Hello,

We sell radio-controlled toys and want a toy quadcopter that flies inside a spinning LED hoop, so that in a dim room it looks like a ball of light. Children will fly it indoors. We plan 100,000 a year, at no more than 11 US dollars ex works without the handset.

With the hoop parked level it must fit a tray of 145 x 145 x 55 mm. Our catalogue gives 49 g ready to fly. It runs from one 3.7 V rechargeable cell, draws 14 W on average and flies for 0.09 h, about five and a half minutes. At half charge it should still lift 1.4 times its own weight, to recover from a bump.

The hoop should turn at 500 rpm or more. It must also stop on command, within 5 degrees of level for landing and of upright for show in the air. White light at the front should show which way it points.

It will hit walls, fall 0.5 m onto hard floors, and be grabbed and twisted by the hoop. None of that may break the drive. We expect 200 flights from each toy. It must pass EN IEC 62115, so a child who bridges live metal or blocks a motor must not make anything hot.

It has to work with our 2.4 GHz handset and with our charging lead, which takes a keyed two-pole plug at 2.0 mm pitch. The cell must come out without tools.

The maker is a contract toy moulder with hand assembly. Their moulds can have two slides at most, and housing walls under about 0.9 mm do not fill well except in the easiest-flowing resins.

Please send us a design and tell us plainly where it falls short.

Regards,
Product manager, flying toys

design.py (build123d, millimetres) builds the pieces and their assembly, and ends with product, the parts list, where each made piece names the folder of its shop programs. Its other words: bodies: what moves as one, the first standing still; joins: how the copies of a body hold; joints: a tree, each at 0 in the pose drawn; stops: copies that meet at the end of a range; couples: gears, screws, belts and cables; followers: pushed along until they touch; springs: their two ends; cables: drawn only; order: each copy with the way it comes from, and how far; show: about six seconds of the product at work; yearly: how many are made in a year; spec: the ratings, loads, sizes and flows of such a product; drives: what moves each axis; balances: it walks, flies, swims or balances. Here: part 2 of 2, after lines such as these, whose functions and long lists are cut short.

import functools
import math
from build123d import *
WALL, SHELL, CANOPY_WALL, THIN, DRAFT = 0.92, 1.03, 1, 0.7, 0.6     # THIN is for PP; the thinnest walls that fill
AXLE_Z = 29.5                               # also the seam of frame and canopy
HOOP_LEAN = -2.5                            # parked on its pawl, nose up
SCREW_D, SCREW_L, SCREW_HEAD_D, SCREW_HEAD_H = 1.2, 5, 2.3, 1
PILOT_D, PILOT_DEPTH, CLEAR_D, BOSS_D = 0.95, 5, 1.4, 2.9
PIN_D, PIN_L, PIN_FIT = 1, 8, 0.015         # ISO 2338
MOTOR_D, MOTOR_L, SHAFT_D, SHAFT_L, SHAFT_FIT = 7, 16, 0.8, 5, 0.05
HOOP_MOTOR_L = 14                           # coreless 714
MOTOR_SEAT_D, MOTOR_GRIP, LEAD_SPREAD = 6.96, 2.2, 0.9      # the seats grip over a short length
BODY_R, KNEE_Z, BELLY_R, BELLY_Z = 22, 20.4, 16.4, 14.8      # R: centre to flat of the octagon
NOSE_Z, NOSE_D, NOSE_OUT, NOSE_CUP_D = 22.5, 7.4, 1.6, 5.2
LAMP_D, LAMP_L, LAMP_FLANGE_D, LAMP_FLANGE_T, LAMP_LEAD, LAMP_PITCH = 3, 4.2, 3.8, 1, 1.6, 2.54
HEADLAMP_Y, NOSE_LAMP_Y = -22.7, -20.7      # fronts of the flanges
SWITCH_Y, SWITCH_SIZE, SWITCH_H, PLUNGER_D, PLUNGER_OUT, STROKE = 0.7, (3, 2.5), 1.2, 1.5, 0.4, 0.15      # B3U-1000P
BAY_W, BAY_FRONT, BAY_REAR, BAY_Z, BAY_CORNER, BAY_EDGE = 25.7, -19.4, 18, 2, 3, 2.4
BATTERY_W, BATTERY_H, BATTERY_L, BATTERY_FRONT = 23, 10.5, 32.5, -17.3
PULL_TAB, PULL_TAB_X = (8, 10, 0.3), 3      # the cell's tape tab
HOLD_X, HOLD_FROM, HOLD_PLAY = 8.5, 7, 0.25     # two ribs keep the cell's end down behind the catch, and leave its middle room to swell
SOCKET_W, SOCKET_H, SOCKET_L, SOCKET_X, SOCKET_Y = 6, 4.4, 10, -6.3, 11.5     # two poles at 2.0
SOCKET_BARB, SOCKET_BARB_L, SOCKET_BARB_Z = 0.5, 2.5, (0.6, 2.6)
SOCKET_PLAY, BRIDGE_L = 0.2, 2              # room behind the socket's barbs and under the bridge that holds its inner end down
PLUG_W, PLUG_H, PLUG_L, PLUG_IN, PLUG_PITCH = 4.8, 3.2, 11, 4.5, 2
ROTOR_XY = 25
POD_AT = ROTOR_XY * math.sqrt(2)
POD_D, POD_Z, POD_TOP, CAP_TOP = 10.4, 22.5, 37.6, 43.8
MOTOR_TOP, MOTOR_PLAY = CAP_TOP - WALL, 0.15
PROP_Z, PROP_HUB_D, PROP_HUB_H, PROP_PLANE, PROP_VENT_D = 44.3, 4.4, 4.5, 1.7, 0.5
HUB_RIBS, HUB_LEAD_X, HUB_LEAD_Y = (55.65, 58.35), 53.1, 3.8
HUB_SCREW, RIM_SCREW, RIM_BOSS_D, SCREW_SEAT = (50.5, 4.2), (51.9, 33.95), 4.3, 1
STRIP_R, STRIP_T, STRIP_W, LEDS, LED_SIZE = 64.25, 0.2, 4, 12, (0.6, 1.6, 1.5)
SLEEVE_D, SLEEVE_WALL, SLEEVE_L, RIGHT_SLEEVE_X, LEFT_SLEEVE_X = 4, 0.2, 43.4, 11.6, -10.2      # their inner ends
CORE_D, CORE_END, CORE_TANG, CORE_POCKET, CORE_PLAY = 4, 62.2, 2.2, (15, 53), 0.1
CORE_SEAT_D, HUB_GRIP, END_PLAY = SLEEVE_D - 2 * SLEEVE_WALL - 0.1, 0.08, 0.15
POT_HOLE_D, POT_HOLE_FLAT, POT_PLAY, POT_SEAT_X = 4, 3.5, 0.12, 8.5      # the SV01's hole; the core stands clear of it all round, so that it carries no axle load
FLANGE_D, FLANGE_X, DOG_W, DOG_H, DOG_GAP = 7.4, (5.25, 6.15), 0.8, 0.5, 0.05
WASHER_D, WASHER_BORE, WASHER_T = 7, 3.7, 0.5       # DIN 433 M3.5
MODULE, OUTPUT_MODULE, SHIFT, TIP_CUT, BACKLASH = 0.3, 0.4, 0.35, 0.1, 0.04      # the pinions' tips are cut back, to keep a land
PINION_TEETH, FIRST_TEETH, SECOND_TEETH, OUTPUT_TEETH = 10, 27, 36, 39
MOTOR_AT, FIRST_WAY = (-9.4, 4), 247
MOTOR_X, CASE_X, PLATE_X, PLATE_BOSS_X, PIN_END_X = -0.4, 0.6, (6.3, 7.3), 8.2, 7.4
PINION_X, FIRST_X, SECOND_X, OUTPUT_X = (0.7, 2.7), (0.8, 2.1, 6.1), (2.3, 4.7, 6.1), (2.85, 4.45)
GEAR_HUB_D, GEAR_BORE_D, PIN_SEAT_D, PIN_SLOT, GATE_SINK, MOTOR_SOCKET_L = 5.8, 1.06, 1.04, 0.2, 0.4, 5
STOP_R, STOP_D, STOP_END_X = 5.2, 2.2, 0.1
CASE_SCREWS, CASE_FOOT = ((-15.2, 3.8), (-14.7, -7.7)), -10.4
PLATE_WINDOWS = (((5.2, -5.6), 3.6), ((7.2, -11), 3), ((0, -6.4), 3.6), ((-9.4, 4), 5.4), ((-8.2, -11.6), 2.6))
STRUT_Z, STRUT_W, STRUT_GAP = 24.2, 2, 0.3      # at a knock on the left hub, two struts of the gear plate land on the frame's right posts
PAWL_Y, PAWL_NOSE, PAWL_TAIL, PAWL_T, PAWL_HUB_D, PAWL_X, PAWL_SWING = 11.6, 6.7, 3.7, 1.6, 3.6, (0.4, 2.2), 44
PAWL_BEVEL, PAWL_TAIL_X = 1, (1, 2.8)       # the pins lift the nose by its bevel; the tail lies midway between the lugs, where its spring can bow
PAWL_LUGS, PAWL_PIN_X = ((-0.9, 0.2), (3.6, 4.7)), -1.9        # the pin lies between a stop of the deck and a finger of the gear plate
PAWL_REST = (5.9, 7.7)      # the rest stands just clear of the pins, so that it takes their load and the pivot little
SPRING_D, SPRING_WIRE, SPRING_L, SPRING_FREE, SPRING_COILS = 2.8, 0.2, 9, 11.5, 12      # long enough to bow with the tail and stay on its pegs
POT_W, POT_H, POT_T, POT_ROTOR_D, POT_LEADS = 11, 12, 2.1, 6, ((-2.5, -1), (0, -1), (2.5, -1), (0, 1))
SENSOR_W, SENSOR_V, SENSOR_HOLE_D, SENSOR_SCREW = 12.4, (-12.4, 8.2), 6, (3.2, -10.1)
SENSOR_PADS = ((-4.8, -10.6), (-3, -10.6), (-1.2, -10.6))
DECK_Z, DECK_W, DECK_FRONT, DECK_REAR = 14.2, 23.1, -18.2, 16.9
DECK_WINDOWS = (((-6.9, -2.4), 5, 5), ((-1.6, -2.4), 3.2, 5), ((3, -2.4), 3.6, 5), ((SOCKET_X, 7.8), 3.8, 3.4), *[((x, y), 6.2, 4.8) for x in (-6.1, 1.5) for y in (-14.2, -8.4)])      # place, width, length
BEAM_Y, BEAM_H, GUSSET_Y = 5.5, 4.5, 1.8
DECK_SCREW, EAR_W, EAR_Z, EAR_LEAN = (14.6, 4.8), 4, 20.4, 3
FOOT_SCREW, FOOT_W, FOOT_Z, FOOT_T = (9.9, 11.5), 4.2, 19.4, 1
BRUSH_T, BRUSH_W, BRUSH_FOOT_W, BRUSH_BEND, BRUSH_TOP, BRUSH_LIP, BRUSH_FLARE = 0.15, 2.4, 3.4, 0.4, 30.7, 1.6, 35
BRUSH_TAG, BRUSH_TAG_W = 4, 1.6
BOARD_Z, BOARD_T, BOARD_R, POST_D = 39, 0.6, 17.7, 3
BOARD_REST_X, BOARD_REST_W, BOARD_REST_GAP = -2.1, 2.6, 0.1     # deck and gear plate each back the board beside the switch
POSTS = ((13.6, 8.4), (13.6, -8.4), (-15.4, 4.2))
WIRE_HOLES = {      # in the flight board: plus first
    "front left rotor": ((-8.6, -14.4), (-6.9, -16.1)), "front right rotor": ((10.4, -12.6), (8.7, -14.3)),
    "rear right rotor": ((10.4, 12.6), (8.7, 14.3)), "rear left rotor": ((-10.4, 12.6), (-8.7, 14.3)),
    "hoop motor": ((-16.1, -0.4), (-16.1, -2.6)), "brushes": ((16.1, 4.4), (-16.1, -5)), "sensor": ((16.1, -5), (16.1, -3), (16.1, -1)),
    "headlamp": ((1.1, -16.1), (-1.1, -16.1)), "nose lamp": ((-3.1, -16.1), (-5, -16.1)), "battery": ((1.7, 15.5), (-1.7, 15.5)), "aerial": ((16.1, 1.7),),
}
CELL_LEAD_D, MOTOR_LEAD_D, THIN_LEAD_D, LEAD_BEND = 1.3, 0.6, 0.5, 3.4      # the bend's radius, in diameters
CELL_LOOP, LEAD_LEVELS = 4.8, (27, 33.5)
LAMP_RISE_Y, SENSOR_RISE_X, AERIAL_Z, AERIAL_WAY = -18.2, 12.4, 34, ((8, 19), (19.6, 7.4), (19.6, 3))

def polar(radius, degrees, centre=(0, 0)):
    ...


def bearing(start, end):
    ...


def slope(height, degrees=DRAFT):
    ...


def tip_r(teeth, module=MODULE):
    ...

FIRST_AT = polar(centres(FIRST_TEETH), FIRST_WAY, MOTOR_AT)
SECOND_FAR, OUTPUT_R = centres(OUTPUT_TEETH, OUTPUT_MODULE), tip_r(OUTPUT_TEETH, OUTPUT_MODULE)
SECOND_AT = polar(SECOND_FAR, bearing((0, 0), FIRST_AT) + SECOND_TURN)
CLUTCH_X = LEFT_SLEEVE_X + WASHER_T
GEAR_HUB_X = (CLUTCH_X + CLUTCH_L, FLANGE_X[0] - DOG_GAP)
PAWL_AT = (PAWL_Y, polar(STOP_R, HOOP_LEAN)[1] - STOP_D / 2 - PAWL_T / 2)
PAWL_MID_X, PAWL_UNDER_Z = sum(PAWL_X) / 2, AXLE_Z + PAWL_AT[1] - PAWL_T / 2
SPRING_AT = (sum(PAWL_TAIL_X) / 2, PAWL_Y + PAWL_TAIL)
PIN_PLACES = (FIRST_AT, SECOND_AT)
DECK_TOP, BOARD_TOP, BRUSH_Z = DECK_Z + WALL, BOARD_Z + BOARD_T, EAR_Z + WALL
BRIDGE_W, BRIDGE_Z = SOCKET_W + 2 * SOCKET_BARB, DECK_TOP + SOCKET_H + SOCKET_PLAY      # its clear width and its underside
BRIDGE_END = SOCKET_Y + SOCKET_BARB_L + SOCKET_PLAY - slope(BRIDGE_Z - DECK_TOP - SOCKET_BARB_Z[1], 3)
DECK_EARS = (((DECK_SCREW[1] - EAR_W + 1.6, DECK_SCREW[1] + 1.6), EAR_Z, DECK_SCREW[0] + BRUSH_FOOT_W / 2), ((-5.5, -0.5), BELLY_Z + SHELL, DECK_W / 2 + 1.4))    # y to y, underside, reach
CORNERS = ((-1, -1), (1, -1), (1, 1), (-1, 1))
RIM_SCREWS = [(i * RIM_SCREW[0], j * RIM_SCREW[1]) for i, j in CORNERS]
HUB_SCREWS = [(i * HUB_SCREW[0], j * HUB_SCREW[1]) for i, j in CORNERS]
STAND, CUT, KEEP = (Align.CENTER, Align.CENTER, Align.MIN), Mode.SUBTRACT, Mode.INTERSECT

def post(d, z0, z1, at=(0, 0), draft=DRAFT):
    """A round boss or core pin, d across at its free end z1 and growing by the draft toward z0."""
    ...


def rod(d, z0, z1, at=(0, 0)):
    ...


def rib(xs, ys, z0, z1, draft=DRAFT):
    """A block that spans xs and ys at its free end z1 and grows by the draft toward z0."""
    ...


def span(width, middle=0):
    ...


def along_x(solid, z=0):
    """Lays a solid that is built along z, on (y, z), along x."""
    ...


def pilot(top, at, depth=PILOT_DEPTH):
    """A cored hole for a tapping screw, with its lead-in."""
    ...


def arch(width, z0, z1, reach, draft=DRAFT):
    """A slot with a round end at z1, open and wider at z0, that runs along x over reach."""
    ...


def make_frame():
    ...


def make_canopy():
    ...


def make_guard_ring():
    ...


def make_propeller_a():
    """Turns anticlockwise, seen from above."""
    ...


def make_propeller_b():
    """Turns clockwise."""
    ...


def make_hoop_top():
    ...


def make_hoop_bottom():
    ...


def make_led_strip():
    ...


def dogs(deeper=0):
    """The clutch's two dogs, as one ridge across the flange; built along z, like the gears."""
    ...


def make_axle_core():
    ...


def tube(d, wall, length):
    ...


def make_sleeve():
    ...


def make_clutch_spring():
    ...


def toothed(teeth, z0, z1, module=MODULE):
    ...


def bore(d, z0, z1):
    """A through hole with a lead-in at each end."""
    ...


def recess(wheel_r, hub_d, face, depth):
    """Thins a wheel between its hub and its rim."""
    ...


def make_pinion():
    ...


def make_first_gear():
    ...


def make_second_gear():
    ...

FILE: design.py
@functools.cache
def make_output_gear():
    with BuildPart() as gear:
        add(toothed(OUTPUT_TEETH, *OUTPUT_X, OUTPUT_MODULE))
        add([post(GEAR_HUB_D, OUTPUT_X[0], GEAR_HUB_X[0]), rod(FLANGE_D, OUTPUT_X[1], GEAR_HUB_X[1])])
        add(recess(OUTPUT_R - 0.3, FLANGE_D, OUTPUT_X[1], -0.6), mode=CUT)
        add([rod(STOP_D, STOP_END_X, OUTPUT_X[0], polar(STOP_R, turn)) for turn in (0, 90)])       # the two parking pins
        add([rod(CORE_D + CORE_PLAY, *GEAR_HUB_X), post(CORE_D + CORE_PLAY, GEAR_HUB_X[1], GEAR_HUB_X[1] - 0.3, draft=30), dogs(DOG_GAP)], mode=CUT)
    return gear.part


@functools.cache
def make_pawl():
    with BuildPart() as pawl:
        with BuildSketch(Plane.XY.offset(PAWL_X[0])) as nose:
            Rectangle(PAWL_NOSE, PAWL_T, align=(Align.MAX, Align.CENTER))
            chamfer(nose.vertices().group_by(Axis.X)[0].sort_by(Axis.Y)[0], PAWL_BEVEL)
            fillet(nose.vertices(), 0.2)
            Circle(PAWL_HUB_D / 2)
        extrude(amount=PAWL_X[1] - PAWL_X[0])
        with BuildSketch(Plane.XY.offset(PAWL_TAIL_X[0])):
            RectangleRounded(PAWL_TAIL + SPRING_D / 2, PAWL_T, 0.2, align=(Align.MIN, Align.CENTER))
            with Locations((PAWL_TAIL, -PAWL_T / 2)):       # the spring's peg
                RectangleRounded(1.1, 2, 0.4)
        extrude(amount=PAWL_TAIL_X[1] - PAWL_TAIL_X[0])
        add(post(PAWL_HUB_D - 0.6, PAWL_X[1], PAWL_LUGS[1][0] - 0.2))
        add(bore(PIN_D + 0.1, PAWL_X[0], PAWL_LUGS[1][0] - 0.2), mode=CUT)
    return pawl.part


def make_pawl_spring():
    return tube(SPRING_D, SPRING_WIRE, SPRING_L)


GEAR_ROOMS = ((MOTOR_AT, MOTOR_D - 0.6), (FIRST_AT, 2 * tip_r(FIRST_TEETH) + 0.8), (SECOND_AT, 2 * tip_r(SECOND_TEETH) + 0.8))


@functools.cache
def make_gear_case():
    with BuildPart() as case:
        add([post(d + 2 * WALL + 0.2, MOTOR_X, PLATE_X[0], at, 0.8) for at, d in GEAR_ROOMS])
        add([post(BOSS_D, MOTOR_X, PLATE_X[0], at, 0.8) for at in CASE_SCREWS])
        add([post(d, PLATE_X[0], CASE_X, at, 0.8) for at, d in GEAR_ROOMS], mode=CUT)
        add([rib((-OUTPUT_R - 0.6, 7), (-4, 10), PLATE_X[0], CASE_X, 1), rib((-4.5, 7), (-15, 0), PLATE_X[0], CASE_X, 1)], mode=CUT)      # open toward the output gear
        add(rib((-15, 7), (-15, CASE_FOOT), PLATE_X[0], MOTOR_X, 1), mode=CUT)      # and toward the deck
        add(rod(2 * STOP_R + STOP_D + 0.9, MOTOR_X, CASE_X), mode=CUT)
        add(rib((NOSE_LAMP_Y + LAMP_FLANGE_T + 0.15, CASE_SCREWS[1][0] - 0.9), (NOSE_Z - AXLE_Z - 1.5, NOSE_Z - AXLE_Z + 0.2), MOTOR_X, CASE_X, 0))      # backs the nose lamp
        add(post(MOTOR_D + 2 * WALL + 0.1, MOTOR_X, MOTOR_X - MOTOR_SOCKET_L, MOTOR_AT, 0.8))
        add([rod(2.8, MOTOR_X - 1.3, MOTOR_X, at) for at in (FIRST_AT, SECOND_AT)] + [rod(2.8, CASE_X, SECOND_X[0] - 0.2, SECOND_AT)])
        add([rod(MOTOR_SEAT_D, MOTOR_X - MOTOR_GRIP, MOTOR_X, MOTOR_AT), rod(2 * tip_r(PINION_TEETH) + 0.5, MOTOR_X, CASE_X, MOTOR_AT),
             post(MOTOR_SEAT_D, MOTOR_X - MOTOR_SOCKET_L, MOTOR_X - MOTOR_GRIP, MOTOR_AT, 2)], mode=CUT)
        for at, mouth in ((FIRST_AT, CASE_X), (SECOND_AT, SECOND_X[0] - 0.2)):
            add([rod(PIN_SEAT_D, PIN_END_X - PIN_L - 0.2, mouth, at), post(PIN_SEAT_D, mouth, mouth - 0.3, at, 35)], mode=CUT)
        with BuildSketch(Plane.XY.offset(PIN_END_X - PIN_L - 0.2)), Locations(FIRST_AT):      # the first seat is a slot, for the scatter of the pins' distance
            SlotCenterToCenter(PIN_SLOT, PIN_SEAT_D, rotation=bearing(FIRST_AT, SECOND_AT))
        extrude(amount=CASE_X - PIN_END_X + PIN_L + 0.2, mode=CUT)
        add([pilot(PLATE_X[0], at) for at in CASE_SCREWS], mode=CUT)
    return case.part


@functools.cache
def make_gear_plate():
    base, foot = DECK_TOP - AXLE_Z, FOOT_Z - AXLE_Z
    reach, spigot = FOOT_SCREW[1] + FOOT_W / 2, PLATE_BOSS_X + BOARD_T - 0.15
    with BuildPart() as plate:
        with BuildSketch(Plane.XY.offset(PLATE_X[0])):
            for at, d in GEAR_ROOMS:
                with Locations(at):
                    Circle(d / 2 + WALL + 0.1)
            with Locations(*CASE_SCREWS):
                Circle(BOSS_D / 2 + 0.4)
            Circle(SENSOR_HOLE_D / 2 + 0.9)
            Polygon((-reach - 0.3, base), (reach + 0.3, base), (reach + 0.3, foot + 1.6), (2.4, 2), (-reach - 0.3, 1), align=None)
            rest = BOARD_Z - BOARD_REST_GAP - AXLE_Z        # backs the flight board
            Polygon((-2, 0), (2, 0), (BOARD_REST_W / 2, rest), (-BOARD_REST_W / 2, rest), align=None)
            with Locations((PAWL_Y, (foot + PAWL_AT[1]) / 2)):      # keeps the pawl's pin in
                SlotCenterToCenter(PAWL_AT[1] - foot, 1.6, rotation=90)
            with Locations(SENSOR_PADS[1]):     # clears the sensor's solder joints
                SlotOverall(5.8, 2.2, mode=CUT)
            for at, d in PLATE_WINDOWS:     # lightening
                with Locations(at):
                    Circle(d / 2, mode=CUT)
        extrude(amount=PLATE_X[1] - PLATE_X[0])
        add([rod(3, PLATE_X[1], PLATE_BOSS_X, at) for at in PIN_PLACES])
        add([rod(BOSS_D + 0.6, PLATE_X[1], PLATE_BOSS_X, SENSOR_SCREW), post(BOSS_D, PLATE_X[0], PLATE_BOSS_X - PILOT_DEPTH - 0.6, SENSOR_SCREW)])
        add([rod(SENSOR_HOLE_D + 1, PLATE_X[1], PLATE_BOSS_X), rod(SENSOR_HOLE_D - 0.08, PLATE_BOSS_X, spigot)])       # the axle's bearing, which also centres the sensor board
        for x, y in POSTS[:2]:
            add(rib(span(STRUT_W, y), span(WALL, STRUT_Z - AXLE_Z), PLATE_X[1], x - POST_D / 2 - slope(BOARD_Z - STRUT_Z) - STRUT_GAP))
        for k in (-1, 1):       # slotted feet
            add(rib(span(FOOT_W, k * FOOT_SCREW[1]), (foot, foot + FOOT_T), PLATE_X[1], FOOT_SCREW[0] + 1.6, 0.5))
            add(Pos(k * FOOT_SCREW[1], foot, 0) * Rot(0, 0, 90) * arch(CLEAR_D + 0.1, FOOT_SCREW[0] + 2, FOOT_SCREW[0] - CLEAR_D / 2, (-1, 2)), mode=CUT)
        add([rod(CORE_D + CORE_PLAY, PLATE_X[0], spigot), post(CORE_D + CORE_PLAY, PLATE_X[0], PLATE_X[0] + 0.3, draft=30)], mode=CUT)
        add([rod(CLEAR_D, *PLATE_X, at) for at in CASE_SCREWS] + [pilot(PLATE_BOSS_X, SENSOR_SCREW)], mode=CUT)
        for at in PIN_PLACES:
            add([rod(PIN_D - PIN_FIT, PLATE_X[0], PIN_END_X, at), post(PIN_D - PIN_FIT, PLATE_X[0], PLATE_X[0] + 0.15, at, 35)], mode=CUT)
    return plate.part


def make_sensor_board():
    with BuildPart() as board:
        with BuildSketch():
            with Locations((0, sum(SENSOR_V) / 2)):
                Rectangle(SENSOR_W, SENSOR_V[1] - SENSOR_V[0])
            Circle(SENSOR_HOLE_D / 2, mode=CUT)
            with Locations(SENSOR_SCREW):
                Circle(CLEAR_D / 2, mode=CUT)
        extrude(amount=BOARD_T)
    return board.part


def make_potentiometer():
    with BuildPart() as body:
        with BuildSketch():
            RectangleRounded(POT_W, POT_H, 1.5)
            Circle(POT_ROTOR_D / 2 + 0.05, mode=CUT)
        extrude(amount=POT_T)
        add(rod(POT_ROTOR_D + 2.6, 0.6, 1.5), mode=CUT)
        add([rib(span(1, u), (k * POT_H / 2 - k * 0.2, k * POT_H / 2 + k * 1.2), 0, 0.3, 0) for u, k in POT_LEADS])
    return body.part


def make_potentiometer_rotor():
    with BuildPart() as rotor:
        add([rod(POT_ROTOR_D, 0.05, POT_T), rod(POT_ROTOR_D + 2.4, 0.65, 1.45)])
        add(rod(POT_HOLE_D + 0.04, 0, POT_T) - rib(span(6), (POT_HOLE_FLAT - POT_HOLE_D / 2 + 0.02, 4), 0, POT_T, 0), mode=CUT)
    return rotor.part


# ---------------------------------------------------------------- deck and brushes

def pawl_pin_bore():
    """Through both lugs of the deck, with a lead-in on the right."""
    mouth = PAWL_LUGS[1][1] + 0.05
    return along_x(rod(PIN_D - PIN_FIT, PAWL_PIN_X, mouth, PAWL_AT) + post(PIN_D - PIN_FIT, mouth, mouth - 0.35, PAWL_AT, 35), AXLE_Z)


def bridge_room():
    """Under the socket's bridge, and open through the deck; the socket's barbs catch on its rear face."""
    return rib(span(BRIDGE_W, SOCKET_X), (BRIDGE_END - BRIDGE_L, BRIDGE_END), DECK_Z - 1, BRIDGE_Z, 3)


@functools.cache
def make_deck():
    edge = DECK_W / 2
    with BuildPart() as deck:
        with BuildSketch(Plane.XY.offset(DECK_Z)) as plan:
            with Locations((0, (DECK_FRONT + DECK_REAR) / 2)):
                Rectangle(DECK_W, DECK_REAR - DECK_FRONT)
            fillet(plan.vertices().group_by(Axis.Y)[0], BAY_CORNER)
            for at, width, length in DECK_WINDOWS:      # lightening
                with Locations(at):
                    RectangleRounded(width, length, 1, mode=CUT)
        extrude(amount=WALL)
        with BuildPart(mode=Mode.PRIVATE) as ear:     # carries a brush; the low wing beside it rests on the frame's floor
            for ys, under, reach in DECK_EARS:
                with BuildSketch(Plane.XZ.offset(-ys[0])):
                    lean = slope(under - DECK_Z, EAR_LEAN)
                    Polygon((edge - WALL, DECK_Z), (edge + 0.1, DECK_Z), (edge + 0.1 + lean, under), (reach, under), (reach, under + WALL), (edge - WALL + lean + 0.07, under + WALL), align=None)
                extrude(amount=ys[1] - ys[0], dir=(0, 1, 0))
            add(rib(span(WALL, DECK_SCREW[0] - (BRUSH_FOOT_W + WALL + 0.1) / 2), span(2.6, DECK_SCREW[1]), BRUSH_Z - 0.2, BRUSH_Z + 0.6, 0))     # keeps the brush from turning
            add(rod(CLEAR_D, EAR_Z, BRUSH_Z, DECK_SCREW), mode=CUT)
        with PolarLocations(0, 2):
            add(ear.part)
        for k in (-1, 1):       # bosses and guides for the gear plate
            add(post(BOSS_D, DECK_TOP, FOOT_Z, (FOOT_SCREW[0], k * FOOT_SCREW[1])))
            add([rib(span(0.9, x), span(3, k * FOOT_SCREW[1]), DECK_TOP, DECK_TOP + 1, 3) for x in (PLATE_X[0] - 0.55, PLATE_X[1] + 0.55)])
            add(rod(PILOT_D, DECK_Z, FOOT_Z, (FOOT_SCREW[0], k * FOOT_SCREW[1])), mode=CUT)
        saddle = LEFT_SLEEVE_X - END_PLAY
        add(rib((saddle - WALL, saddle), span(WASHER_D), DECK_TOP, AXLE_Z - 0.5))       # saddle behind the clutch's washer
        with BuildPart():       # its gusset takes a knock along the axle
            with BuildSketch(Plane.XZ.offset(-GUSSET_Y)):
                Polygon((saddle - 0.5, DECK_TOP), (BOARD_REST_X, DECK_TOP), (BOARD_REST_X, DECK_TOP + 0.6), (saddle + 1, AXLE_Z - 4), (saddle - 0.5, AXLE_Z - 4), align=None)
            extrude(amount=2, both=True)
            add(rib((-edge, 0), span(WALL, GUSSET_Y), DECK_TOP, AXLE_Z - 4), mode=KEEP)
        add(along_x(rod(SLEEVE_D + 0.6, saddle - 2, saddle + 1), AXLE_Z), mode=CUT)
        add(rib((0.6 - edge, PLATE_X[0] - 0.3), span(WALL, BEAM_Y), DECK_TOP, DECK_TOP + BEAM_H))      # carries the pawl's and the board's rest out to the frame
        add(rib(span(WALL, BOARD_REST_X), span(BOARD_REST_W, BEAM_Y - 0.6), DECK_TOP, BOARD_Z - BOARD_REST_GAP))      # backs the flight board
        add(rib(span(1.7, PAWL_MID_X - 0.1), PAWL_REST, DECK_TOP, PAWL_UNDER_Z))      # the pawl's rest
        add([rib(xs, span(3, PAWL_Y), DECK_TOP, AXLE_Z + PAWL_AT[1] + 1.5) for xs in PAWL_LUGS])
        add(rib((PAWL_PIN_X - WALL, PAWL_LUGS[0][1] - 0.5), span(PIN_D - 0.2, PAWL_Y), DECK_TOP, AXLE_Z + PAWL_AT[1] + 0.2, 1))
        add(pawl_pin_bore(), mode=CUT)
        seat = PAWL_UNDER_Z - SPRING_L
        add([post(SPRING_D + 0.1, DECK_TOP, seat, SPRING_AT), post(SPRING_D - 2 * SPRING_WIRE - 0.4, seat, seat + 1.8, SPRING_AT, 3)])
        add(rib(span(SOCKET_W - 3.6, SOCKET_X), span(WALL, SOCKET_Y - WALL / 2), DECK_TOP, DECK_TOP + 1.2, 0))     # takes the plug's push
        for k in (-1, 1):
            add(rib(span(SHELL, SOCKET_X + k * (SOCKET_W + SHELL + 0.1) / 2), (BRIDGE_END - 0.3, DECK_REAR - 0.2), DECK_TOP, DECK_TOP + SOCKET_BARB_Z[1] + 0.2, 0))       # takes its pull, from the socket's barb
            with BuildSketch(Plane.YZ.offset(k * HOLD_X)):       # holds the cell down
                low = BAY_Z + WALL + BATTERY_H + HOLD_PLAY
                Polygon((HOLD_FROM, DECK_Z), (HOLD_FROM + 1, low), (DECK_REAR - 1.7, low), (DECK_REAR - 0.2, DECK_Z), align=None)
            extrude(amount=0.6, both=True)
        add(rib(span(BRIDGE_W + 2 * WALL, SOCKET_X), (BRIDGE_END - BRIDGE_L + 0.1, BRIDGE_END - 0.1), DECK_TOP, BRIDGE_Z + WALL, 3))      # keeps the socket from tipping over the deck's edge
        add(bridge_room(), mode=CUT)
    return deck.part


def make_brush():
    """Foot on z = 0 with the screw at the origin; the leaf stands on the -y side and flares at its tip."""
    leaf, high = SLEEVE_D / 2 - DECK_SCREW[1], BRUSH_TOP - BRUSH_Z
    with BuildPart() as brush:
        with BuildSketch(Plane.YZ):
            with BuildLine():
                FilletPolyline((0, BRUSH_T / 2), (leaf + BRUSH_T / 2, BRUSH_T / 2), (leaf + BRUSH_T / 2, high),
                               polar(BRUSH_LIP, 90 - BRUSH_FLARE, (leaf + BRUSH_T / 2, high)), radius=BRUSH_BEND + BRUSH_T / 2)
            trace(line_width=BRUSH_T)
        extrude(amount=BRUSH_W / 2, both=True)
        with BuildSketch():
            RectangleRounded(BRUSH_FOOT_W, BRUSH_FOOT_W, 0.3)
            with Locations((BRUSH_TAG / 2, 0)):     # solder tag
                RectangleRounded(BRUSH_TAG, BRUSH_TAG_W, 0.3)
        extrude(amount=BRUSH_T)
        add(rod(CLEAR_D, 0, 1), mode=CUT)
    return brush.part


def make_flight_board():
    with BuildPart() as board:
        with BuildSketch():
            RegularPolygon(BOARD_R, 8, major_radius=False, rotation=22.5)
            with Locations(*POSTS):
                Circle(CLEAR_D / 2, mode=CUT)
        extrude(amount=BOARD_T)
    return board.part


# ---------------------------------------------------------------- bought parts

def make_motor(length=MOTOR_L):
    """The can, with its front face on z = 0."""
    with BuildPart() as can:
        add(rod(MOTOR_D, -length, 0))
        chamfer(can.edges().filter_by(GeomType.CIRCLE), 0.25)
        add(rod(2.4, 0, 0.4))
        add([rod(MOTOR_D - 0.7, 2.5 - length, -1), rod(SHAFT_D + 0.04, 1 - length, 1)], mode=CUT)
    return can.part


def make_motor_rotor(length=MOTOR_L):
    with BuildPart() as rotor:
        add([rod(SHAFT_D, 1.1 - length, SHAFT_L), rod(MOTOR_D - 1, 2.6 - length, -1.1)])
    return rotor.part


def make_lamp():
    """A 3 mm LED, with the front of its flange on z = 0."""
    with BuildPart() as lamp:
        add(rod(LAMP_D, 0, LAMP_L))
        fillet(lamp.edges().sort_by(Axis.Z)[-1], LAMP_D / 2 - 0.05)
        add(rod(LAMP_FLANGE_D, -LAMP_FLANGE_T, 0))
        add([rib(span(0.45, k * LAMP_PITCH / 2), span(0.45), -LAMP_FLANGE_T, -LAMP_FLANGE_T - LAMP_LEAD, 0) for k in (-1, 1)])
    return lamp.part

def make_switch():
    with BuildPart() as switch:
        Box(*SWITCH_SIZE, SWITCH_H, align=STAND)
        add([rod(PLUNGER_D + 0.1, 0.7, SWITCH_H), rod(PLUNGER_D + 0.6, 0.7 - STROKE, 1)], mode=CUT)
    return switch.part


def make_plunger():
    with BuildPart() as plunger:
        add([rod(PLUNGER_D, 0.7, SWITCH_H + PLUNGER_OUT), rod(PLUNGER_D + 0.5, 0.7, 1)])
    return plunger.part


def make_battery():
    with BuildPart() as battery:
        Box(BATTERY_W, BATTERY_L, BATTERY_H, align=(Align.CENTER, Align.MIN, Align.MIN))
        fillet(battery.edges().filter_by(Axis.Y), 2)
        fillet(battery.faces().sort_by(Axis.Y)[0].edges(), 1.4)
        with Locations((PULL_TAB_X, BATTERY_L, BATTERY_H / 2)):
            Box(*PULL_TAB, align=(Align.CENTER, Align.MIN, Align.CENTER))
    return battery.part


def make_socket():
    with BuildPart() as socket:
        Box(SOCKET_W, SOCKET_L, SOCKET_H, align=(Align.CENTER, Align.MIN, Align.MIN))
        add(rib(span(PLUG_W - 0.02), (SOCKET_L - PLUG_IN, SOCKET_L), *span(PLUG_H - 0.02, SOCKET_H / 2), 0), mode=CUT)
        add(rib(span(1.1), (SOCKET_L - PLUG_IN, SOCKET_L), SOCKET_H / 2, SOCKET_H, 0), mode=CUT)
        with BuildSketch(Plane.XY.offset(SOCKET_BARB_Z[0])):
            half = SOCKET_W / 2
            Polygon((-half, 0.3), (half, 0.3), (half + SOCKET_BARB, SOCKET_BARB_L), (-half - SOCKET_BARB, SOCKET_BARB_L), align=None)
        extrude(amount=SOCKET_BARB_Z[1] - SOCKET_BARB_Z[0])
    return socket.part


def make_plug():
    with BuildPart() as plug:
        Box(PLUG_W, PLUG_L, PLUG_H, align=(Align.CENTER, Align.MIN, Align.CENTER))
        add(rib(span(1), (0.5, PLUG_L), 0, PLUG_H / 2 + 0.5, 0))       # key
        add([rib(span(PLUG_W + 1), span(0.8, PLUG_L - y), *span(PLUG_H - 0.4), 0) for y in (0.6, 2.4, 4.2)])       # finger ribs
    return plug.part


def make_screw():
    with BuildPart() as screw:
        with BuildSketch(Plane.XZ) as half:
            Polygon((0, -SCREW_L), (0.15, -SCREW_L), (SCREW_D / 2, 0.95 - SCREW_L), (SCREW_D / 2, 0), (SCREW_HEAD_D / 2, 0), (SCREW_HEAD_D / 2, SCREW_HEAD_H), (0, SCREW_HEAD_H), align=None)
            fillet(half.vertices().group_by(Axis.Y)[-1].sort_by(Axis.X)[-1], 0.5)
        revolve(axis=Axis.Z)
        with Locations((0, 0, SCREW_HEAD_H)), PolarLocations(0, 2, angular_range=180):
            Box(1.3, 0.3, 1.1, mode=CUT)
    return screw.part


def make_washer():
    return tube(WASHER_D, (WASHER_D - WASHER_BORE) / 2, WASHER_T)


def make_pin():
    with BuildPart() as pin:
        add(rod(PIN_D, 0, PIN_L))
        chamfer(pin.edges().filter_by(GeomType.CIRCLE), 0.1)
    return pin.part


# ---------------------------------------------------------------- assembly

def meshed(turn, teeth, at, mate_teeth, mate_at):
    """The angle at which a mate's gap meets the teeth of a gear that stands at turn."""
    line = bearing(at, mate_at)
    return line + 180 + 180 / mate_teeth - (turn - line) * teeth / mate_teeth


SECOND_PHASE = meshed(HOOP_LEAN, OUTPUT_TEETH, (0, 0), PINION_TEETH, SECOND_AT)
FIRST_PHASE = meshed(SECOND_PHASE, SECOND_TEETH, SECOND_AT, PINION_TEETH, FIRST_AT)
PINION_PHASE = meshed(FIRST_PHASE, FIRST_TEETH, FIRST_AT, PINION_TEETH, MOTOR_AT)
DRIVE = Pos(0, 0, AXLE_Z) * Plane.YZ.location
HOOP = Pos(0, 0, AXLE_Z) * Rot(HOOP_LEAN, 0, 0)
ROTORS = [(i * ROTOR_XY, j * ROTOR_XY) for i, j in CORNERS]
POT_X = PLATE_BOSS_X + BOARD_T

if __name__ == "__main__":
    motor, rotor, screw, pin, lamp, brush, sleeve = make_motor(), make_motor_rotor(), make_screw(), make_pin(), make_lamp(), make_brush(), make_sleeve()
    assembly = Compound(children=[
        Location() * make_frame(),  # Frame-1
        Location() * make_canopy(),  # Canopy-1
        Location() * make_guard_ring(),  # Guard ring-1
        *[Pos(*at, MOTOR_TOP) * motor for at in ROTORS[1::2]],  # Lift motor A
        *[Pos(*at, MOTOR_TOP) * rotor for at in ROTORS[1::2]],  # Lift motor A rotor
        *[Pos(*at, MOTOR_TOP) * motor for at in ROTORS[0::2]],  # Lift motor B
        *[Pos(*at, MOTOR_TOP) * rotor for at in ROTORS[0::2]],  # Lift motor B rotor
        *[Pos(*at, PROP_Z) * make_propeller_a() for at in ROTORS[1::2]],  # Propeller A
        *[Pos(*at, PROP_Z) * make_propeller_b() for at in ROTORS[0::2]],  # Propeller B
        HOOP * make_hoop_top(),  # Hoop top-1
        HOOP * make_hoop_bottom(),  # Hoop bottom-1
        HOOP * make_led_strip(),  # LED strip-1
        *[HOOP * Pos(*at, SCREW_SEAT) * screw for at in RIM_SCREWS + HUB_SCREWS],  # Hoop screw
        HOOP * make_axle_core(),  # Axle core-1
        *[HOOP * Pos(x, 0, 0) * Rot(0, math.copysign(90, x), 0) * sleeve for x in (RIGHT_SLEEVE_X, LEFT_SLEEVE_X)],  # Slip ring sleeve
        DRIVE * Pos(0, 0, LEFT_SLEEVE_X) * make_washer(),  # Clutch washer-1
        DRIVE * Pos(0, 0, CLUTCH_X) * make_clutch_spring(),  # Clutch spring-1
        DRIVE * Rot(0, 0, HOOP_LEAN) * make_output_gear(),  # Output gear-1
        DRIVE * Pos(*SECOND_AT) * Rot(0, 0, SECOND_PHASE) * make_second_gear(),  # Second gear-1
        DRIVE * Pos(*FIRST_AT) * Rot(0, 0, FIRST_PHASE) * make_first_gear(),  # First gear-1
        DRIVE * Pos(*MOTOR_AT) * Rot(0, 0, PINION_PHASE) * make_pinion(),  # Pinion-1
        DRIVE * Pos(*MOTOR_AT, MOTOR_X) * make_motor(HOOP_MOTOR_L),  # Hoop motor-1
        DRIVE * Pos(*MOTOR_AT, MOTOR_X) * make_motor_rotor(HOOP_MOTOR_L),  # Hoop motor rotor-1
        DRIVE * make_gear_plate(),  # Gear plate-1
        DRIVE * make_gear_case(),  # Gear case-1
        *[DRIVE * Pos(*at, PIN_END_X - PIN_L) * pin for at in PIN_PLACES],  # Pin
        DRIVE * Pos(*PAWL_AT, PAWL_PIN_X) * pin,  # Pin-3
        *[DRIVE * Pos(*at, PLATE_X[1]) * screw for at in CASE_SCREWS],  # Case screw
        DRIVE * Pos(*PAWL_AT) * make_pawl(),  # Pawl-1
        Pos(*SPRING_AT, PAWL_UNDER_Z - SPRING_L) * make_pawl_spring(),  # Pawl spring-1
        DRIVE * Pos(0, 0, PLATE_BOSS_X) * make_sensor_board(),  # Sensor board-1
        DRIVE * Pos(0, 0, POT_X) * make_potentiometer(),  # Potentiometer-1
        DRIVE * Pos(0, 0, POT_X) * Rot(0, 0, HOOP_LEAN) * make_potentiometer_rotor(),  # Potentiometer rotor-1
        DRIVE * Pos(*SENSOR_SCREW, POT_X) * screw,  # Sensor screw-1
        Location() * make_deck(),  # Deck-1
        *[Rot(0, 0, turn) * Pos(*DECK_SCREW, BRUSH_Z) * brush for turn in (0, 180)],  # Brush
        *[Rot(0, 0, turn) * Pos(*DECK_SCREW, BRUSH_Z + BRUSH_T) * screw for turn in (0, 180)],  # Deck screw
        *[Pos(FOOT_SCREW[0], k * FOOT_SCREW[1], FOOT_Z + FOOT_T) * screw for k in (-1, 1)],  # Foot screw
        Pos(0, 0, BOARD_Z) * make_flight_board(),  # Flight board-1
        *[Pos(*at, BOARD_TOP) * screw for at in POSTS],  # Board screw
        Pos(0, SWITCH_Y, BOARD_TOP) * make_switch(),  # Power switch-1
        Pos(0, SWITCH_Y, BOARD_TOP) * make_plunger(),  # Switch plunger-1
        Pos(0, HEADLAMP_Y, AXLE_Z) * Plane.XZ.location * lamp,  # Headlamp-1
        Pos(0, NOSE_LAMP_Y, NOSE_Z) * Plane.XZ.location * lamp,  # Nose lamp-1
        Pos(0, BATTERY_FRONT, BAY_Z + WALL) * make_battery(),  # Battery-1
        Pos(SOCKET_X, SOCKET_Y, DECK_TOP) * make_socket(),  # Battery socket-1
        Pos(SOCKET_X, SOCKET_Y + SOCKET_L - PLUG_IN, DECK_TOP + SOCKET_H / 2) * make_plug(),  # Battery plug-1
    ])


def made(folder, material, finish, **more):
    return {"folder": folder, "material": material, "finish": finish, **more}


def bought(name, material, finish, grams, **more):
    return {"bought": name, "material": material, "finish": finish, "grams": grams, **more}


def copies(name, count):
    return [f"{name}-{k + 1}" for k in range(count)]


def on_hoop(x, y, z):
    return list((HOOP * Pos(x, y, z)).position)


def on_drive(at, x):
    return [x, at[0], AXLE_Z + at[1]]


def put(names, way, travel):
    return {"put": [names] if isinstance(names, str) else names, "from": list(way), "travel": travel}


UP, DOWN, RIGHT, LEFT, REAR = (0, 0, 1), (0, 0, -1), (1, 0, 0), (-1, 0, 0), (0, 1, 0)
HOOP_UP = (0, *polar(1, 90 + HOOP_LEAN))
HOOP_DOWN = tuple(-v for v in HOOP_UP)
ROTOR_NAMES = ("front left rotor", "front right rotor", "rear right rotor", "rear left rotor")
HANDS = (("B", 1), ("A", 1), ("B", 2), ("A", 2))        # A turns anticlockwise seen from above, B clockwise
PROPELLERS, LIFT_MOTORS, LIFT_ROTORS = ([name.format(*hand) for hand in HANDS] for name in ("Propeller {}-{}", "Lift motor {}-{}", "Lift motor {} rotor-{}"))
MOTOR_COLOURS = {"A": ("white", "black"), "B": ("red", "blue")}
LIFT_MOTOR = {hand: f"coreless DC motor 716, 7 x 16, 3.7 V 7 W 63000 rpm, 0.48 ohm, {way}, {' and '.join(MOTOR_COLOURS[hand])} leads" for hand, way in (("A", "CCW"), ("B", "CW"))}
HOOP_MOTOR = "coreless DC motor 714, 7 x 14, 3.7 V 1.3 W 40000 rpm"
POTENTIOMETER, SWITCH = "hollow-shaft potentiometer 10 k, endless, 4 mm D hole (SV01)", "tact switch B3U-1000P, 3 x 2.5 x 1.6, 1.5 N"
SCREW, LAMP = {"bought": f"TAPPING {SCREW_D}x{SCREW_L}"}, bought("white LED 3 mm, 3 V 20 mA, leads cropped", "acrylic", "clear", 0.08)


def lead(d, colour, *corners, body="frame"):
    """A lead that runs straight from corner to corner, and round each in a bend."""
    corners = [Vector(*corner) for corner in corners]
    ways = [(end - start).normalized() for start, end in zip(corners, corners[1:])]
    through = [(corners[0], ways[0])]
    for corner, before, after in zip(corners[1:], ways, ways[1:]):
        reach = slope(LEAD_BEND * d, before.get_angle(after) / 2)
        through += [(corner - before * reach, before), (corner + after * reach, after)]
    through.append((corners[-1], ways[-1]))
    return {"d": d, "finish": f"{colour} rubber", "through": [[body, list(at), list(way)] for at, way in through]}


def to_board(name, k, d, colour, *corners):
    """A lead that ends upright in its hole in the flight board."""
    hole = WIRE_HOLES[name][k]
    return lead(d, colour, *corners, (*hole, BOARD_Z - 5 * d), (*hole, BOARD_Z))


def rotor_lead(name, turn, k, colour):
    """Down out of the can, along the arm's channel above or below its mate, and up inside the body's wall."""
    start, rise, level = POD_AT + LEAD_SPREAD * (1 - 2 * k), BODY_R - 2.8 + 0.7 * k, POD_Z + WALL + 0.4 + 0.7 * k
    corners = ((start, MOTOR_TOP - MOTOR_L), (start, level), (rise, level), (rise, AXLE_Z))
    return to_board(name, k, MOTOR_LEAD_D, colour, *[(Rot(0, 0, turn) * Pos(r, -0.3, z)).position for r, z in corners])


def pole_leads(k, colour):
    """The plus (k = 0) or minus (k = 1) lead of each circuit."""
    side, (low, high) = 1 - 2 * k, LEAD_LEVELS
    motor_end, motor_y, motor_z = MOTOR_X - HOOP_MOTOR_L, MOTOR_AT[0] - side * LEAD_SPREAD, AXLE_Z + MOTOR_AT[1] + side * 0.4
    tag = (side * (DECK_SCREW[0] + BRUSH_TAG - 0.6), side * DECK_SCREW[1])
    lamp_x, tail, nose_x = side * LAMP_PITCH / 2, LAMP_FLANGE_T + LAMP_LEAD, WIRE_HOLES["nose lamp"][k][0]
    pin_x, pin_z, plug_end = SOCKET_X + side * PLUG_PITCH / 2, DECK_TOP + SOCKET_H / 2, SOCKET_Y + SOCKET_L - PLUG_IN + PLUG_L
    cell_z, loop_y, joint_x = BAY_Z + WALL + BATTERY_H / 2, plug_end + CELL_LOOP, side * HUB_LEAD_X
    return [
        *[rotor_lead(name, 225 + 90 * n, k, MOTOR_COLOURS[HANDS[n][0]][k]) for n, name in enumerate(ROTOR_NAMES)],
        to_board("hoop motor", k, MOTOR_LEAD_D, colour, (motor_end, motor_y, motor_z), (motor_end - 3 - 0.4 * side, motor_y, motor_z)),
        to_board("brushes", k, THIN_LEAD_D, colour, (*tag, BRUSH_Z + BRUSH_T), (*tag, high)),
        lead(THIN_LEAD_D, colour, on_hoop(joint_x, side * SLEEVE_D / 2, 0), on_hoop(joint_x, side * (HUB_LEAD_Y + 0.1), 0), on_hoop(side * (STRIP_R - 0.12), side * HUB_LEAD_Y, 0), body="hoop"),
        to_board("headlamp", k, THIN_LEAD_D, colour, (lamp_x, HEADLAMP_Y + tail, AXLE_Z), (lamp_x, LAMP_RISE_Y, AXLE_Z), (lamp_x, LAMP_RISE_Y, high)),
        to_board("nose lamp", k, THIN_LEAD_D, colour, (lamp_x, NOSE_LAMP_Y + tail - 0.3, NOSE_Z + 0.2), (nose_x, LAMP_RISE_Y, low), (nose_x, LAMP_RISE_Y, high)),
        lead(CELL_LEAD_D, colour, (pin_x, BATTERY_FRONT + BATTERY_L, cell_z), (pin_x, loop_y, cell_z), (pin_x, loop_y, pin_z), (pin_x, plug_end, pin_z)),
        to_board("battery", k, CELL_LEAD_D, colour, (pin_x, SOCKET_Y, pin_z), (pin_x, SOCKET_Y - CELL_LOOP, pin_z), (pin_x, SOCKET_Y - CELL_LOOP, low)),
    ]


# Rails. VBAT: the protected cell (3.7 V, 12 A), through plug and socket (15 A peak) and 24 AWG leads to J1 and the shunt R30; 0.07 ohm in all.
#        It gives 3.8 A in hover, 9.1 A flat out at half charge, and 11.2 A with all five drives at their peak torque.
#        +3V0: regulator U6, 3.0 V, 40 mA, for processor, radio, inertial sensor and barometer. Asleep, the toy draws about 16 uA.
# Lift motors, 1.3 A each in hover and 2.5 A at peak torque: 5 A MOSFETs (20 A pulsed) Q1 to Q4, two leads each from J11 to J14 along the arms.
#        The processor reads the shunt through U5, and stops all motors within 50 ms above 12 A, or when a blocked one (7 A) draws more than its throttle asks.
# Hoop motor, 1 A stalled: H-bridge Q7 to Q10, two leads from J3. Potentiometer: fed through Q11 only while awake, read at ANGLE, three leads from J4.
# LED strip, 0.14 A: VBAT through the resettable fuse F1 at J5, switch Q5 at J6, one lead to each brush, one from each sleeve to the strip's pad at that hub.
# Headlamp and nose lamp, 15 mA each: switch Q6, two leads each from J7 and J8. Radio: a quarter-wave wire at J2.
# The button SW1 only signals the processor, which wakes or stops all five motors; the gates' pull-downs hold them off. The plug cuts the supply.
cables = [
    *pole_leads(0, "red"), *pole_leads(1, "black"),
    *[to_board("sensor", k, THIN_LEAD_D, colour, on_drive(pad, PLATE_BOSS_X + BOARD_T), on_drive(pad, SENSOR_RISE_X), *[(SENSOR_RISE_X, SENSOR_PADS[0][0] + k, z - 1.5) for z in LEAD_LEVELS])
      for k, (pad, colour) in enumerate(zip(SENSOR_PADS, ("red", "yellow", "black")))],
    to_board("aerial", 0, THIN_LEAD_D, "white", *[(*at, AERIAL_Z) for at in AERIAL_WAY]),
]

product = {
    "name": "Toy quadcopter with a spinning LED hoop",
    "yearly": 100000,
    "pieces": {
        "Frame": made("frame", "ABS", "#303032 plastic"),
        "Canopy": made("canopy", "ABS", "#dcdde0 plastic"),
        "Guard ring": made("guard_ring", "PP", "white plastic"),
        "Hoop top": made("hoop_top", "PP", "translucent white plastic"),
        "Hoop bottom": made("hoop_bottom", "PP", "translucent white plastic"),
        "Propeller A": made("propeller_a", "PP", "black plastic"),
        "Propeller B": made("propeller_b", "PP", "black plastic"),
        "Axle core": made("axle_core", "PA6-GF30", "black plastic"),
        "Slip ring sleeve": made("sleeve", "stainless steel 304", "nickel"),
        "Clutch spring": made("clutch_spring", "stainless steel 304", "stainless steel"),
        "Brush": made("brush", "phosphor bronze", "phosphor bronze", flexible=True),
        "Output gear": made("output_gear", "acetal (POM)", "white plastic"),
        "Second gear": made("second_gear", "PA6", "#e8e0c8 plastic"),
        "First gear": made("first_gear", "acetal (POM)", "white plastic"),
        "Pinion": made("pinion", "PA6", "#e8e0c8 plastic"),
        "Pawl": made("pawl", "PA6", "#e8e0c8 plastic"),
        "Pawl spring": made("pawl_spring", "stainless steel 304", "stainless steel"),
        "Gear plate": made("gear_plate", "acetal (POM)", "#303032 plastic"),
        "Gear case": made("gear_case", "ABS", "#303032 plastic"),
        "Deck": made("deck", "ABS", "#303032 plastic"),
        "Flight board": made("flight_board", "FR4", "green"),
        "Sensor board": made("sensor_board", "FR4", "green"),
        **{f"Lift motor {hand}": bought(name, "steel", "#5a5b5e steel", 2.5) for hand, name in LIFT_MOTOR.items()},
        **{f"Lift motor {hand} rotor": bought(name, "steel", "steel", 0.5) for hand, name in LIFT_MOTOR.items()},
        "Hoop motor": bought(HOOP_MOTOR, "steel", "nickel", 1.9),
        "Hoop motor rotor": bought(HOOP_MOTOR, "steel", "steel", 0.4),
        "Potentiometer": bought(POTENTIOMETER, "PBT-GF30", "black plastic", 0.28),
        "Potentiometer rotor": bought(POTENTIOMETER, "PBT-GF30", "white plastic", 0.08),
        "Power switch": bought(SWITCH, "stainless steel", "stainless steel", 0.02),
        "Switch plunger": bought(SWITCH, "PA6", "black plastic", 0.005),
        "Headlamp": LAMP,
        "Nose lamp": LAMP,
        "LED strip": bought("flexible LED strip 4 mm, 12 self-cycling colour LEDs, 3.7 V 0.5 W", "PET", "white plastic", 0.7),
        "Battery": bought("lithium-polymer battery 3.7 V 0.35 Ah 35C with protection circuit, thermistor and pull tab", "aluminium", "aluminium", 10),
        "Battery socket": bought("snap-in wire socket, 2 poles at 2.0 mm, 9 A, 15 A peak", "PA6", "white plastic", 0.25),
        "Battery plug": bought("keyed wire plug, 2 poles at 2.0 mm, 9 A, 15 A peak", "PA6", "white plastic", 0.2),
        "Clutch washer": bought("washer DIN 433 M3.5, 3.7 x 7 x 0.5", "stainless steel", "stainless steel", 0.11),
        "Pin": {"bought": f"ISO2338 {PIN_D}x{PIN_L}"},
        **{f"{place} screw": SCREW for place in ("Hoop", "Case", "Sensor", "Deck", "Foot", "Board")},
    },
    "bodies": {
        "frame": ["Frame-1"],
        **{name: [LIFT_ROTORS[k], PROPELLERS[k]] for k, name in enumerate(ROTOR_NAMES)},
        "hoop": ["Hoop top-1", "Hoop bottom-1", "LED strip-1", *copies("Hoop screw", 8), "Axle core-1", *copies("Slip ring sleeve", 2), "Output gear-1", "Clutch spring-1", "Clutch washer-1",
                 "Potentiometer rotor-1"],
        "second gear": ["Second gear-1"],
        "first gear": ["First gear-1"],
        "hoop motor": ["Hoop motor rotor-1", "Pinion-1"],
        "pawl": ["Pawl-1"],
        "plunger": ["Switch plunger-1"],
    },
    # The hub screws also draw both hoop halves onto the sleeves and the core's tangs
    "joins": [
        ["Canopy-1", "Frame-1", "snap"], ["Guard ring-1", "Frame-1", "snap"], ["Hoop top-1", "Hoop bottom-1", "snap"], ["Battery-1", "Frame-1", "snap"],
        *[[name, "Frame-1", "press"] for name in LIFT_MOTORS + ["Nose lamp-1"]],
        *[[name, rotor, "press"] for name, rotor in zip(PROPELLERS, LIFT_ROTORS)],
        *[[name, "Axle core-1", "glue"] for name in copies("Slip ring sleeve", 2)],
        *[[name, "Gear plate-1", "press"] for name in copies("Pin", 2)], ["Pin-3", "Deck-1", "press"],
        *[[name, "Guard ring-1", "press"] for name in LIFT_MOTORS],
        ["Hoop motor-1", "Gear case-1", "press"], ["Pinion-1", "Hoop motor rotor-1", "press"],
        ["Battery plug-1", "Battery socket-1", "press"],        # held by its sprung contacts, and pulled out by hand to charge
        ["Potentiometer-1", "Sensor board-1", "solder"], ["Power switch-1", "Flight board-1", "solder"], ["Battery socket-1", "Deck-1", "snap"],
    ],
    "joints": [
        *[{"name": name, "type": "hinge", "on": "frame", "moves": name, "at": [*at, MOTOR_TOP], "axis": UP} for name, at in zip(ROTOR_NAMES, ROTORS)],
        # Endless forward only, and only in flight: backward, a pin lands on the pawl at 0 or a quarter turn on
        {"name": "hoop", "type": "hinge", "on": "frame", "moves": "hoop", "at": [0, 0, AXLE_Z], "axis": RIGHT},
        *[{"name": name, "type": "hinge", "on": "frame", "moves": name, "at": on_drive(at, FIRST_X[1]), "axis": RIGHT}
          for name, at in (("second gear", SECOND_AT), ("first gear", FIRST_AT), ("hoop motor", MOTOR_AT))],
        {"name": "pawl", "type": "hinge", "on": "frame", "moves": "pawl", "at": on_drive(PAWL_AT, PAWL_MID_X), "axis": LEFT, "range": [0, PAWL_SWING]},
        {"name": "plunger", "type": "slide", "on": "frame", "moves": "plunger", "at": [0, SWITCH_Y, BOARD_TOP], "axis": DOWN, "range": [0, STROKE]},
    ],
    "stops": [{"joint": "pawl", "at": 0, "between": ["Pawl-1", "Deck-1"]}, *[{"joint": "plunger", "at": at, "between": ["Switch plunger-1", "Power switch-1"]} for at in (0, STROKE)]],
    "couples": [
        {"follows": "second gear", "drive": "hoop", "ratio": -OUTPUT_TEETH / PINION_TEETH, "between": ["Second gear-1", "Output gear-1"]},
        {"follows": "first gear", "drive": "second gear", "ratio": -SECOND_TEETH / PINION_TEETH, "between": ["First gear-1", "Second gear-1"]},
        {"follows": "hoop motor", "drive": "first gear", "ratio": -FIRST_TEETH / PINION_TEETH, "between": ["Pinion-1", "First gear-1"]},
    ],
    "followers": [
        {"joint": "pawl", "between": ["Pawl-1", "Output gear-1"], "toward": -1},
        {"joint": "plunger", "between": ["Switch plunger-1", "Canopy-1"], "toward": -1},
    ],
    "springs": [{"copy": "Pawl spring-1", "from": ["frame", [*SPRING_AT, PAWL_UNDER_Z - SPRING_L]], "to": ["pawl", [*SPRING_AT, PAWL_UNDER_Z]]},
                {"copy": "Clutch spring-1", "from": ["hoop", [CLUTCH_X, 0, AXLE_Z]], "to": ["hoop", [GEAR_HUB_X[0], 0, AXLE_Z]]}],
    # The lift motors' own ratings. With these propellers they hover at 28300 rpm. On the sagging cell they reach 38000 rpm fresh and 35000 at half charge: 1.8 and 1.5 times the weight
    "drives": [
        *[{"joint": name, "by": [LIFT_MOTORS[k], LIFT_ROTORS[k]], "rated": 0.0007, "peak": 0.0014, "speed": 38000 * 6} for k, name in enumerate(ROTOR_NAMES)],
        {"joint": "hoop", "by": ["Hoop motor-1", "Hoop motor rotor-1"], "rated": 0.007, "peak": 0.023, "speed": 600 * 6},
    ],
    "balances": True,
    "cables": cables,
    # Each bare sleeve gets its lead on the bench, before it goes on the core. The other leads are soldered before the flight board is screwed down
    # and before the hoop is shut; those steps are left out
    "order": [
        {"group": "axle", "steps": [{"put": ["Axle core-1"]}, put("Output gear-1", LEFT, 68), put("Clutch spring-1", LEFT, 62), put("Clutch washer-1", LEFT, 54), put("Slip ring sleeve-2", LEFT, 54)]},
        {"group": "hoop motor", "steps": [{"put": ["Hoop motor-1", "Hoop motor rotor-1"]}, put("Pinion-1", RIGHT, 6)]},
        {"group": "sensor", "steps": [{"put": ["Sensor board-1"]}, put(["Potentiometer-1", "Potentiometer rotor-1"], RIGHT, 5)]},
        {"group": "drive", "steps": [
            {"put": ["Gear plate-1"]}, put(copies("Pin", 2), LEFT, 10), put("Second gear-1", LEFT, 10), put("@axle", LEFT, 70), put("First gear-1", LEFT, 10),
            put("Gear case-1", LEFT, 70), put(copies("Case screw", 2), RIGHT, 10), put("@hoop motor", LEFT, 15),
            put("@sensor", RIGHT, 56), put("Sensor screw-1", RIGHT, 10), put("Slip ring sleeve-1", RIGHT, 52)]},
        {"group": "chassis", "steps": [
            {"put": ["Deck-1"]}, put("Pawl spring-1", UP, 20), put("Pawl-1", UP, 15), put("Pin-3", RIGHT, 15), put("@drive", UP, 30), put(copies("Foot screw", 2), UP, 25)]},
        {"group": "flight board", "steps": [{"put": ["Flight board-1"]}, put(["Power switch-1", "Switch plunger-1"], UP, 5)]},
        {"put": ["Frame-1"]}, {"put": ["Nose lamp-1"], "path": [[0, 7, 0], [0, 0, 25]]},
        put("@chassis", UP, 30), put(copies("Brush", 2), UP, 25), put(copies("Deck screw", 2), UP, 25), put("Battery socket-1", REAR, 15), put("Headlamp-1", UP, 15),
        *[put([motor, rotor], UP, 15) for motor, rotor in zip(LIFT_MOTORS, LIFT_ROTORS)],
        put("@flight board", UP, 15), put(copies("Board screw", 3), UP, 12), put("Canopy-1", UP, 25), put("Guard ring-1", UP, 18),
        put("Hoop bottom-1", HOOP_DOWN, 40), put("LED strip-1", HOOP_UP, 28), put("Hoop top-1", HOOP_UP, 28), put(copies("Hoop screw", 8), HOOP_UP, 12),
        put(list(PROPELLERS), UP, 8), put("Battery-1", REAR, 40), put("Battery plug-1", REAR, 10),
    ],
    "show": [
        {"light": True, "seconds": 0.5},
        {"move": {name: 1800 * (1 if k % 2 else -1) for k, name in enumerate(ROTOR_NAMES)}, "seconds": 1.2, "steady": True},
        {"move": {"hoop": 750, **{name: 7200 * (1 if k % 2 else -1) for k, name in enumerate(ROTOR_NAMES)}}, "seconds": 3.6, "steady": True},
        {"move": {"hoop": 720, **{name: 8280 * (1 if k % 2 else -1) for k, name in enumerate(ROTOR_NAMES)}}, "seconds": 0.8},
    ],
    "spec": {"size": [135, 135, 49], "grams": 49, "volts": 3.7, "watts": 14, "run_hours": 0.09, "use": "toy"},
}
